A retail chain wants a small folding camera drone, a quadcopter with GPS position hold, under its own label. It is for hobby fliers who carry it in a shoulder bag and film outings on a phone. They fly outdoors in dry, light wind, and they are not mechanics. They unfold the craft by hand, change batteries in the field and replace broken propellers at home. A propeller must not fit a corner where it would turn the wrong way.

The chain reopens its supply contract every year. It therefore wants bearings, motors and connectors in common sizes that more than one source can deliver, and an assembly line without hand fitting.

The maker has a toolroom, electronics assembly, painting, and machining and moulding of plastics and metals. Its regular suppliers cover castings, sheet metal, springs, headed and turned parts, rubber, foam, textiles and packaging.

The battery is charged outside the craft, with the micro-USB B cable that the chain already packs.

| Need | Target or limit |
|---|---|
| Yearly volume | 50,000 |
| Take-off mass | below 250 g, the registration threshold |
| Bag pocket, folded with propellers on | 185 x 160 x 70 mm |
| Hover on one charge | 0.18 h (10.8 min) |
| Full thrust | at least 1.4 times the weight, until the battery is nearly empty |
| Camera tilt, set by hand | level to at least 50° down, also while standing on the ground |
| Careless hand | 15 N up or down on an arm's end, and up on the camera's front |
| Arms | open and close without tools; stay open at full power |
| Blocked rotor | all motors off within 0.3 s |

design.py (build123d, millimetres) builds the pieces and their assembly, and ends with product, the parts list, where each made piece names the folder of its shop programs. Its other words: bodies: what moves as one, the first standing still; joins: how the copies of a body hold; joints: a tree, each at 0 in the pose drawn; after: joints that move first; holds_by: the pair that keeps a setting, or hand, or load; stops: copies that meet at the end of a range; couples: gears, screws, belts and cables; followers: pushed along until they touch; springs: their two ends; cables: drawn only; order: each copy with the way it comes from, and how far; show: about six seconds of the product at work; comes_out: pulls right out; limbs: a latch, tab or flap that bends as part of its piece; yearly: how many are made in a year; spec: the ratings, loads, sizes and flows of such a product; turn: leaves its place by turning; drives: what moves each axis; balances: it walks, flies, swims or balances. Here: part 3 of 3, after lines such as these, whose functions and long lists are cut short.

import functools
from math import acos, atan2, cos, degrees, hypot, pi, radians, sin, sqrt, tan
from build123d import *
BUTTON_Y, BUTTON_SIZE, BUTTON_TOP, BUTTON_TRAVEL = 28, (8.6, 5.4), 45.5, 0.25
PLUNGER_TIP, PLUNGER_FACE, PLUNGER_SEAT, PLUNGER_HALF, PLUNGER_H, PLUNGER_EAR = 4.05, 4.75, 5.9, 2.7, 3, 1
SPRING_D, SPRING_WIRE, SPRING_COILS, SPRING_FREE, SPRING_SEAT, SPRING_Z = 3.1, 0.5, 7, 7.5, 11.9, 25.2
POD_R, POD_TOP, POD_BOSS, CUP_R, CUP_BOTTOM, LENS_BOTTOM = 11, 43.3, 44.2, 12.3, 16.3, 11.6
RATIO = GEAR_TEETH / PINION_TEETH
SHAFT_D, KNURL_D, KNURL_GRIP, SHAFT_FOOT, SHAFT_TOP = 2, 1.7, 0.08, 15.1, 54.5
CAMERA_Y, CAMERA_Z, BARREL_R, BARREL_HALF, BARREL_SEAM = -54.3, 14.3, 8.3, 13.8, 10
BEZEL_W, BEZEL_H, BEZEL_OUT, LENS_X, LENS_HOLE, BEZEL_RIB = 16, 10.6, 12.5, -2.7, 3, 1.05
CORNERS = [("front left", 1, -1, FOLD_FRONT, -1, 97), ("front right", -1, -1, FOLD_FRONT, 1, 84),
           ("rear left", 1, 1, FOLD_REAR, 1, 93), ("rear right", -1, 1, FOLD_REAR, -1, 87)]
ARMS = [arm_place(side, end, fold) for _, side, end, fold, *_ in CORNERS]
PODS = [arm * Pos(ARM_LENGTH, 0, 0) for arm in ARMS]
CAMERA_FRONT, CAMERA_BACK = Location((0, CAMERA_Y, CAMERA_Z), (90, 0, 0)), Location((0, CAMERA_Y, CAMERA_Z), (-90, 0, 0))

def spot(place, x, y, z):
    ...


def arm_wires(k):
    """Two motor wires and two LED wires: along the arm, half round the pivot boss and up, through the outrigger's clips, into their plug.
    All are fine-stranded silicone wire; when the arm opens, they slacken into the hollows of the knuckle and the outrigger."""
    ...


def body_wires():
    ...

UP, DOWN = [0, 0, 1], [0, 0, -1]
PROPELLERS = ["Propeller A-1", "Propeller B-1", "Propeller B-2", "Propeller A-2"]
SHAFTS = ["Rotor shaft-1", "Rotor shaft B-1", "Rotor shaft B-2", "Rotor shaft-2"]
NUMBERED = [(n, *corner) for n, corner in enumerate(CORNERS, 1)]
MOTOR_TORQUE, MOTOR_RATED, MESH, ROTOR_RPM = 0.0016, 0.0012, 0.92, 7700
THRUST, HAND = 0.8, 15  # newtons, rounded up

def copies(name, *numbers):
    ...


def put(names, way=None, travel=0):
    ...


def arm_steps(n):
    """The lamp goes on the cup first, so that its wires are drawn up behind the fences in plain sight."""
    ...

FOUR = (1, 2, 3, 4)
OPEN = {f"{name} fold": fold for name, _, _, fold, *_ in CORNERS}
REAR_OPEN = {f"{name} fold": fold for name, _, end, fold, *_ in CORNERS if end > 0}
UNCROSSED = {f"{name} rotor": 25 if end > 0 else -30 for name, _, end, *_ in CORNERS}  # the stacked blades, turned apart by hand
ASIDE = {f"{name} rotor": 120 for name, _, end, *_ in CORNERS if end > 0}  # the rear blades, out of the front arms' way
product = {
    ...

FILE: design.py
    "springs": [{"copy": f"Detent spring-{n}", "from": [f"{name} arm", spot(ARMS[n - 1], SPRING_SEAT, 0, SPRING_Z)],
                 "to": [f"{name} plunger", spot(ARMS[n - 1], PLUNGER_SEAT, 0, SPRING_Z)]} for n, name, *_ in NUMBERED],
    "drives": [{"joint": f"{name} rotor", "by": [f"Motor can-{n}", f"Motor armature-{n}"], "rated": round(MOTOR_RATED * RATIO * MESH, 4), "peak": round(MOTOR_TORQUE * RATIO * MESH, 4),
                "speed": 6 * ROTOR_RPM, "brake": False} for n, name, *_ in NUMBERED],
    "balances": True,
    # Rails: VBAT, 7.4 V from the pack through its 12 A protection and the battery connectors, which stand on their boards without leads; 3.2 A in hover and 7.2 A at most.
    #        VSYS, 5 V 0.45 A from the step-down converter U6, behind the 1.1 A fuse F1 and enabled by the power latch Q6: GPS, video, lights and the regulator.
    #        +3V3, 3.3 V 50 mA from U5: controller, inertial sensor, barometer and radio, all on the flight board.
    # Charging: out of the craft, from 5 V at the micro-USB socket of the pack's own board, which balances the cells and reads the thermistor.
    # Motors 1 to 4: 1.7 A each at full thrust, switched by Q1 to Q4 (5 A, specified for a 3 V gate, 2 nC) with flyback diodes; two 28 AWG wires each to pins 1 and 2 of J2 to J5 (3 A).
    #        Each has a 20 milliohm shunt: the controller holds its current under 2.5 A, and stops all four if one stays there for 0.2 s (a blocked rotor).
    # Pod lights: switched by Q5; two wires each to pins 3 (plus) and 4 of J2 to J5. Nose light: two wires to J8.
    # GPS and compass: six-core lead to J6 (supply, UART, I2C). Video module: four-core lead to J7 (supply, UART); flat cable to the camera.
    # Stop: the button holds the controller in reset, so its outputs let go whatever it was doing, the gate pull-downs turn all motors off, and the latch drops.
    #       Pulling the battery cuts VBAT. No brakes, encoders or fans.
    "cables": [*(wire for k in range(4) for wire in arm_wires(k)), *body_wires()],
    "order": [
        # the upper shell lies on its back, so that the arms' wires are laid in their clips and plugged in before the lower shell closes over them
        put("Upper shell-1"), put("Nose strip-1", DOWN, 12), put("Nose LED board-1", DOWN, 12), put("GPS module-1", UP, 12),
        *[step for n in FOUR for step in (*arm_steps(n), put(f"@arm {n}", DOWN, 35))],
        {"group": "flight board", "steps": [put("Flight board-1"), put([*copies("Arm socket", *FOUR), "GPS socket-1", "Video socket-1", "Nose socket-1"], UP, 4),
                                            put(["Switch body-1", "Switch plunger-1"], UP, 4), put("Bay connector-1", DOWN, 4), put("Barometer foam-1", UP, 4), put("Barometer cap-1", UP, 4)]},
        put("@flight board", DOWN, 12), put(copies("Board screw", *FOUR), DOWN, 10), put([*copies("Arm plug", *FOUR), "GPS plug-1", "Nose plug-1"], UP, 15),
        {"group": "camera", "steps": [put("Camera front-1"), put("Camera module-1", [0, 1, 0], 15), put("Camera back-1", [0, 1, 0], 6), put(copies("Camera screw", 1, 2), [0, 1, 0], 14),
                                      put("Friction ring-1", [1, 0, 0], 5), put("Friction ring-2", [-1, 0, 0], 5)]},
        {"group": "lower", "steps": [put("Lower shell-1"), {**put("@camera", UP, 30), "turn": {"at": [0, CAMERA_Y, CAMERA_Z], "axis": [1, 0, 0], "angle": 90}},
                                     put("Camera saddle-1", UP, 16), put(copies("Saddle screw", 1, 2), UP, 8), put("Video module-1", UP, 20), put(copies("Video screw", 1, 2), UP, 22)]},
        put("@lower", DOWN, 20), put(copies("Shell screw", *FOUR) + copies("Pivot screw", *FOUR), DOWN, 30),
        put("Video plug-1", UP, 15), put("Power button-1", UP, 12), put("Top cover-1", UP, 15),
        *[put(name, UP, 20) for name in PROPELLERS], put(copies("Propeller screw", *FOUR), UP, 10), put(copies("Hub cap", *FOUR), UP, 5),
        {"group": "cells", "steps": [put("Cell-1"), put("Cell pad-1", [0, -1, 0], 4)]},
        {"group": "charger", "steps": [put("Charge board-1"), put("Battery connector-1", DOWN, 4)]},
        {"group": "battery", "steps": [put("Battery tray-1"), put("@cells", UP, 12), put("@charger", UP, 12), put("Battery lid-1", UP, 12)]},
        put("@battery", [0, 1, 0], 70),
    ],
    "show": [
        {"move": UNCROSSED, "seconds": 0.3},
        {"move": REAR_OPEN, "seconds": 1},
        {"move": ASIDE, "seconds": 0.3},
        {"move": OPEN, "seconds": 1},
        {"move": {"camera tilt": 45}, "seconds": 0.5},
        {"move": {"power button": BUTTON_TRAVEL}, "seconds": 0.2},
        {"move": {"power button": 0}, "light": True, "seconds": 0.2},
        {"move": {f"{name} rotor": 1440 for name, *_ in CORNERS}, "seconds": 2.6, "steady": True},
    ],
    "spec": {"grams": 170,
             "volts": 7.4, "watts": 23, "run_hours": 0.18,
             # full thrust at each rotor, and a hand on a pod, up and down, and on the camera's bezel
             "loads": [*({"on": SHAFTS[n - 1], "newtons": THRUST, "way": UP, "at": spot(PODS[n - 1], 0, 0, SHAFT_TOP)} for n in FOUR),
                       *({"on": "Arm-1", "newtons": HAND, "way": way, "at": spot(PODS[0], 0, 5, POD_TOP)} for way in (UP, DOWN)),
                       {"on": "Camera front-1", "newtons": HAND, "way": UP, "at": spot(CAMERA_FRONT, 0, -BEZEL_H / 2, BEZEL_OUT - 1)}]},
}
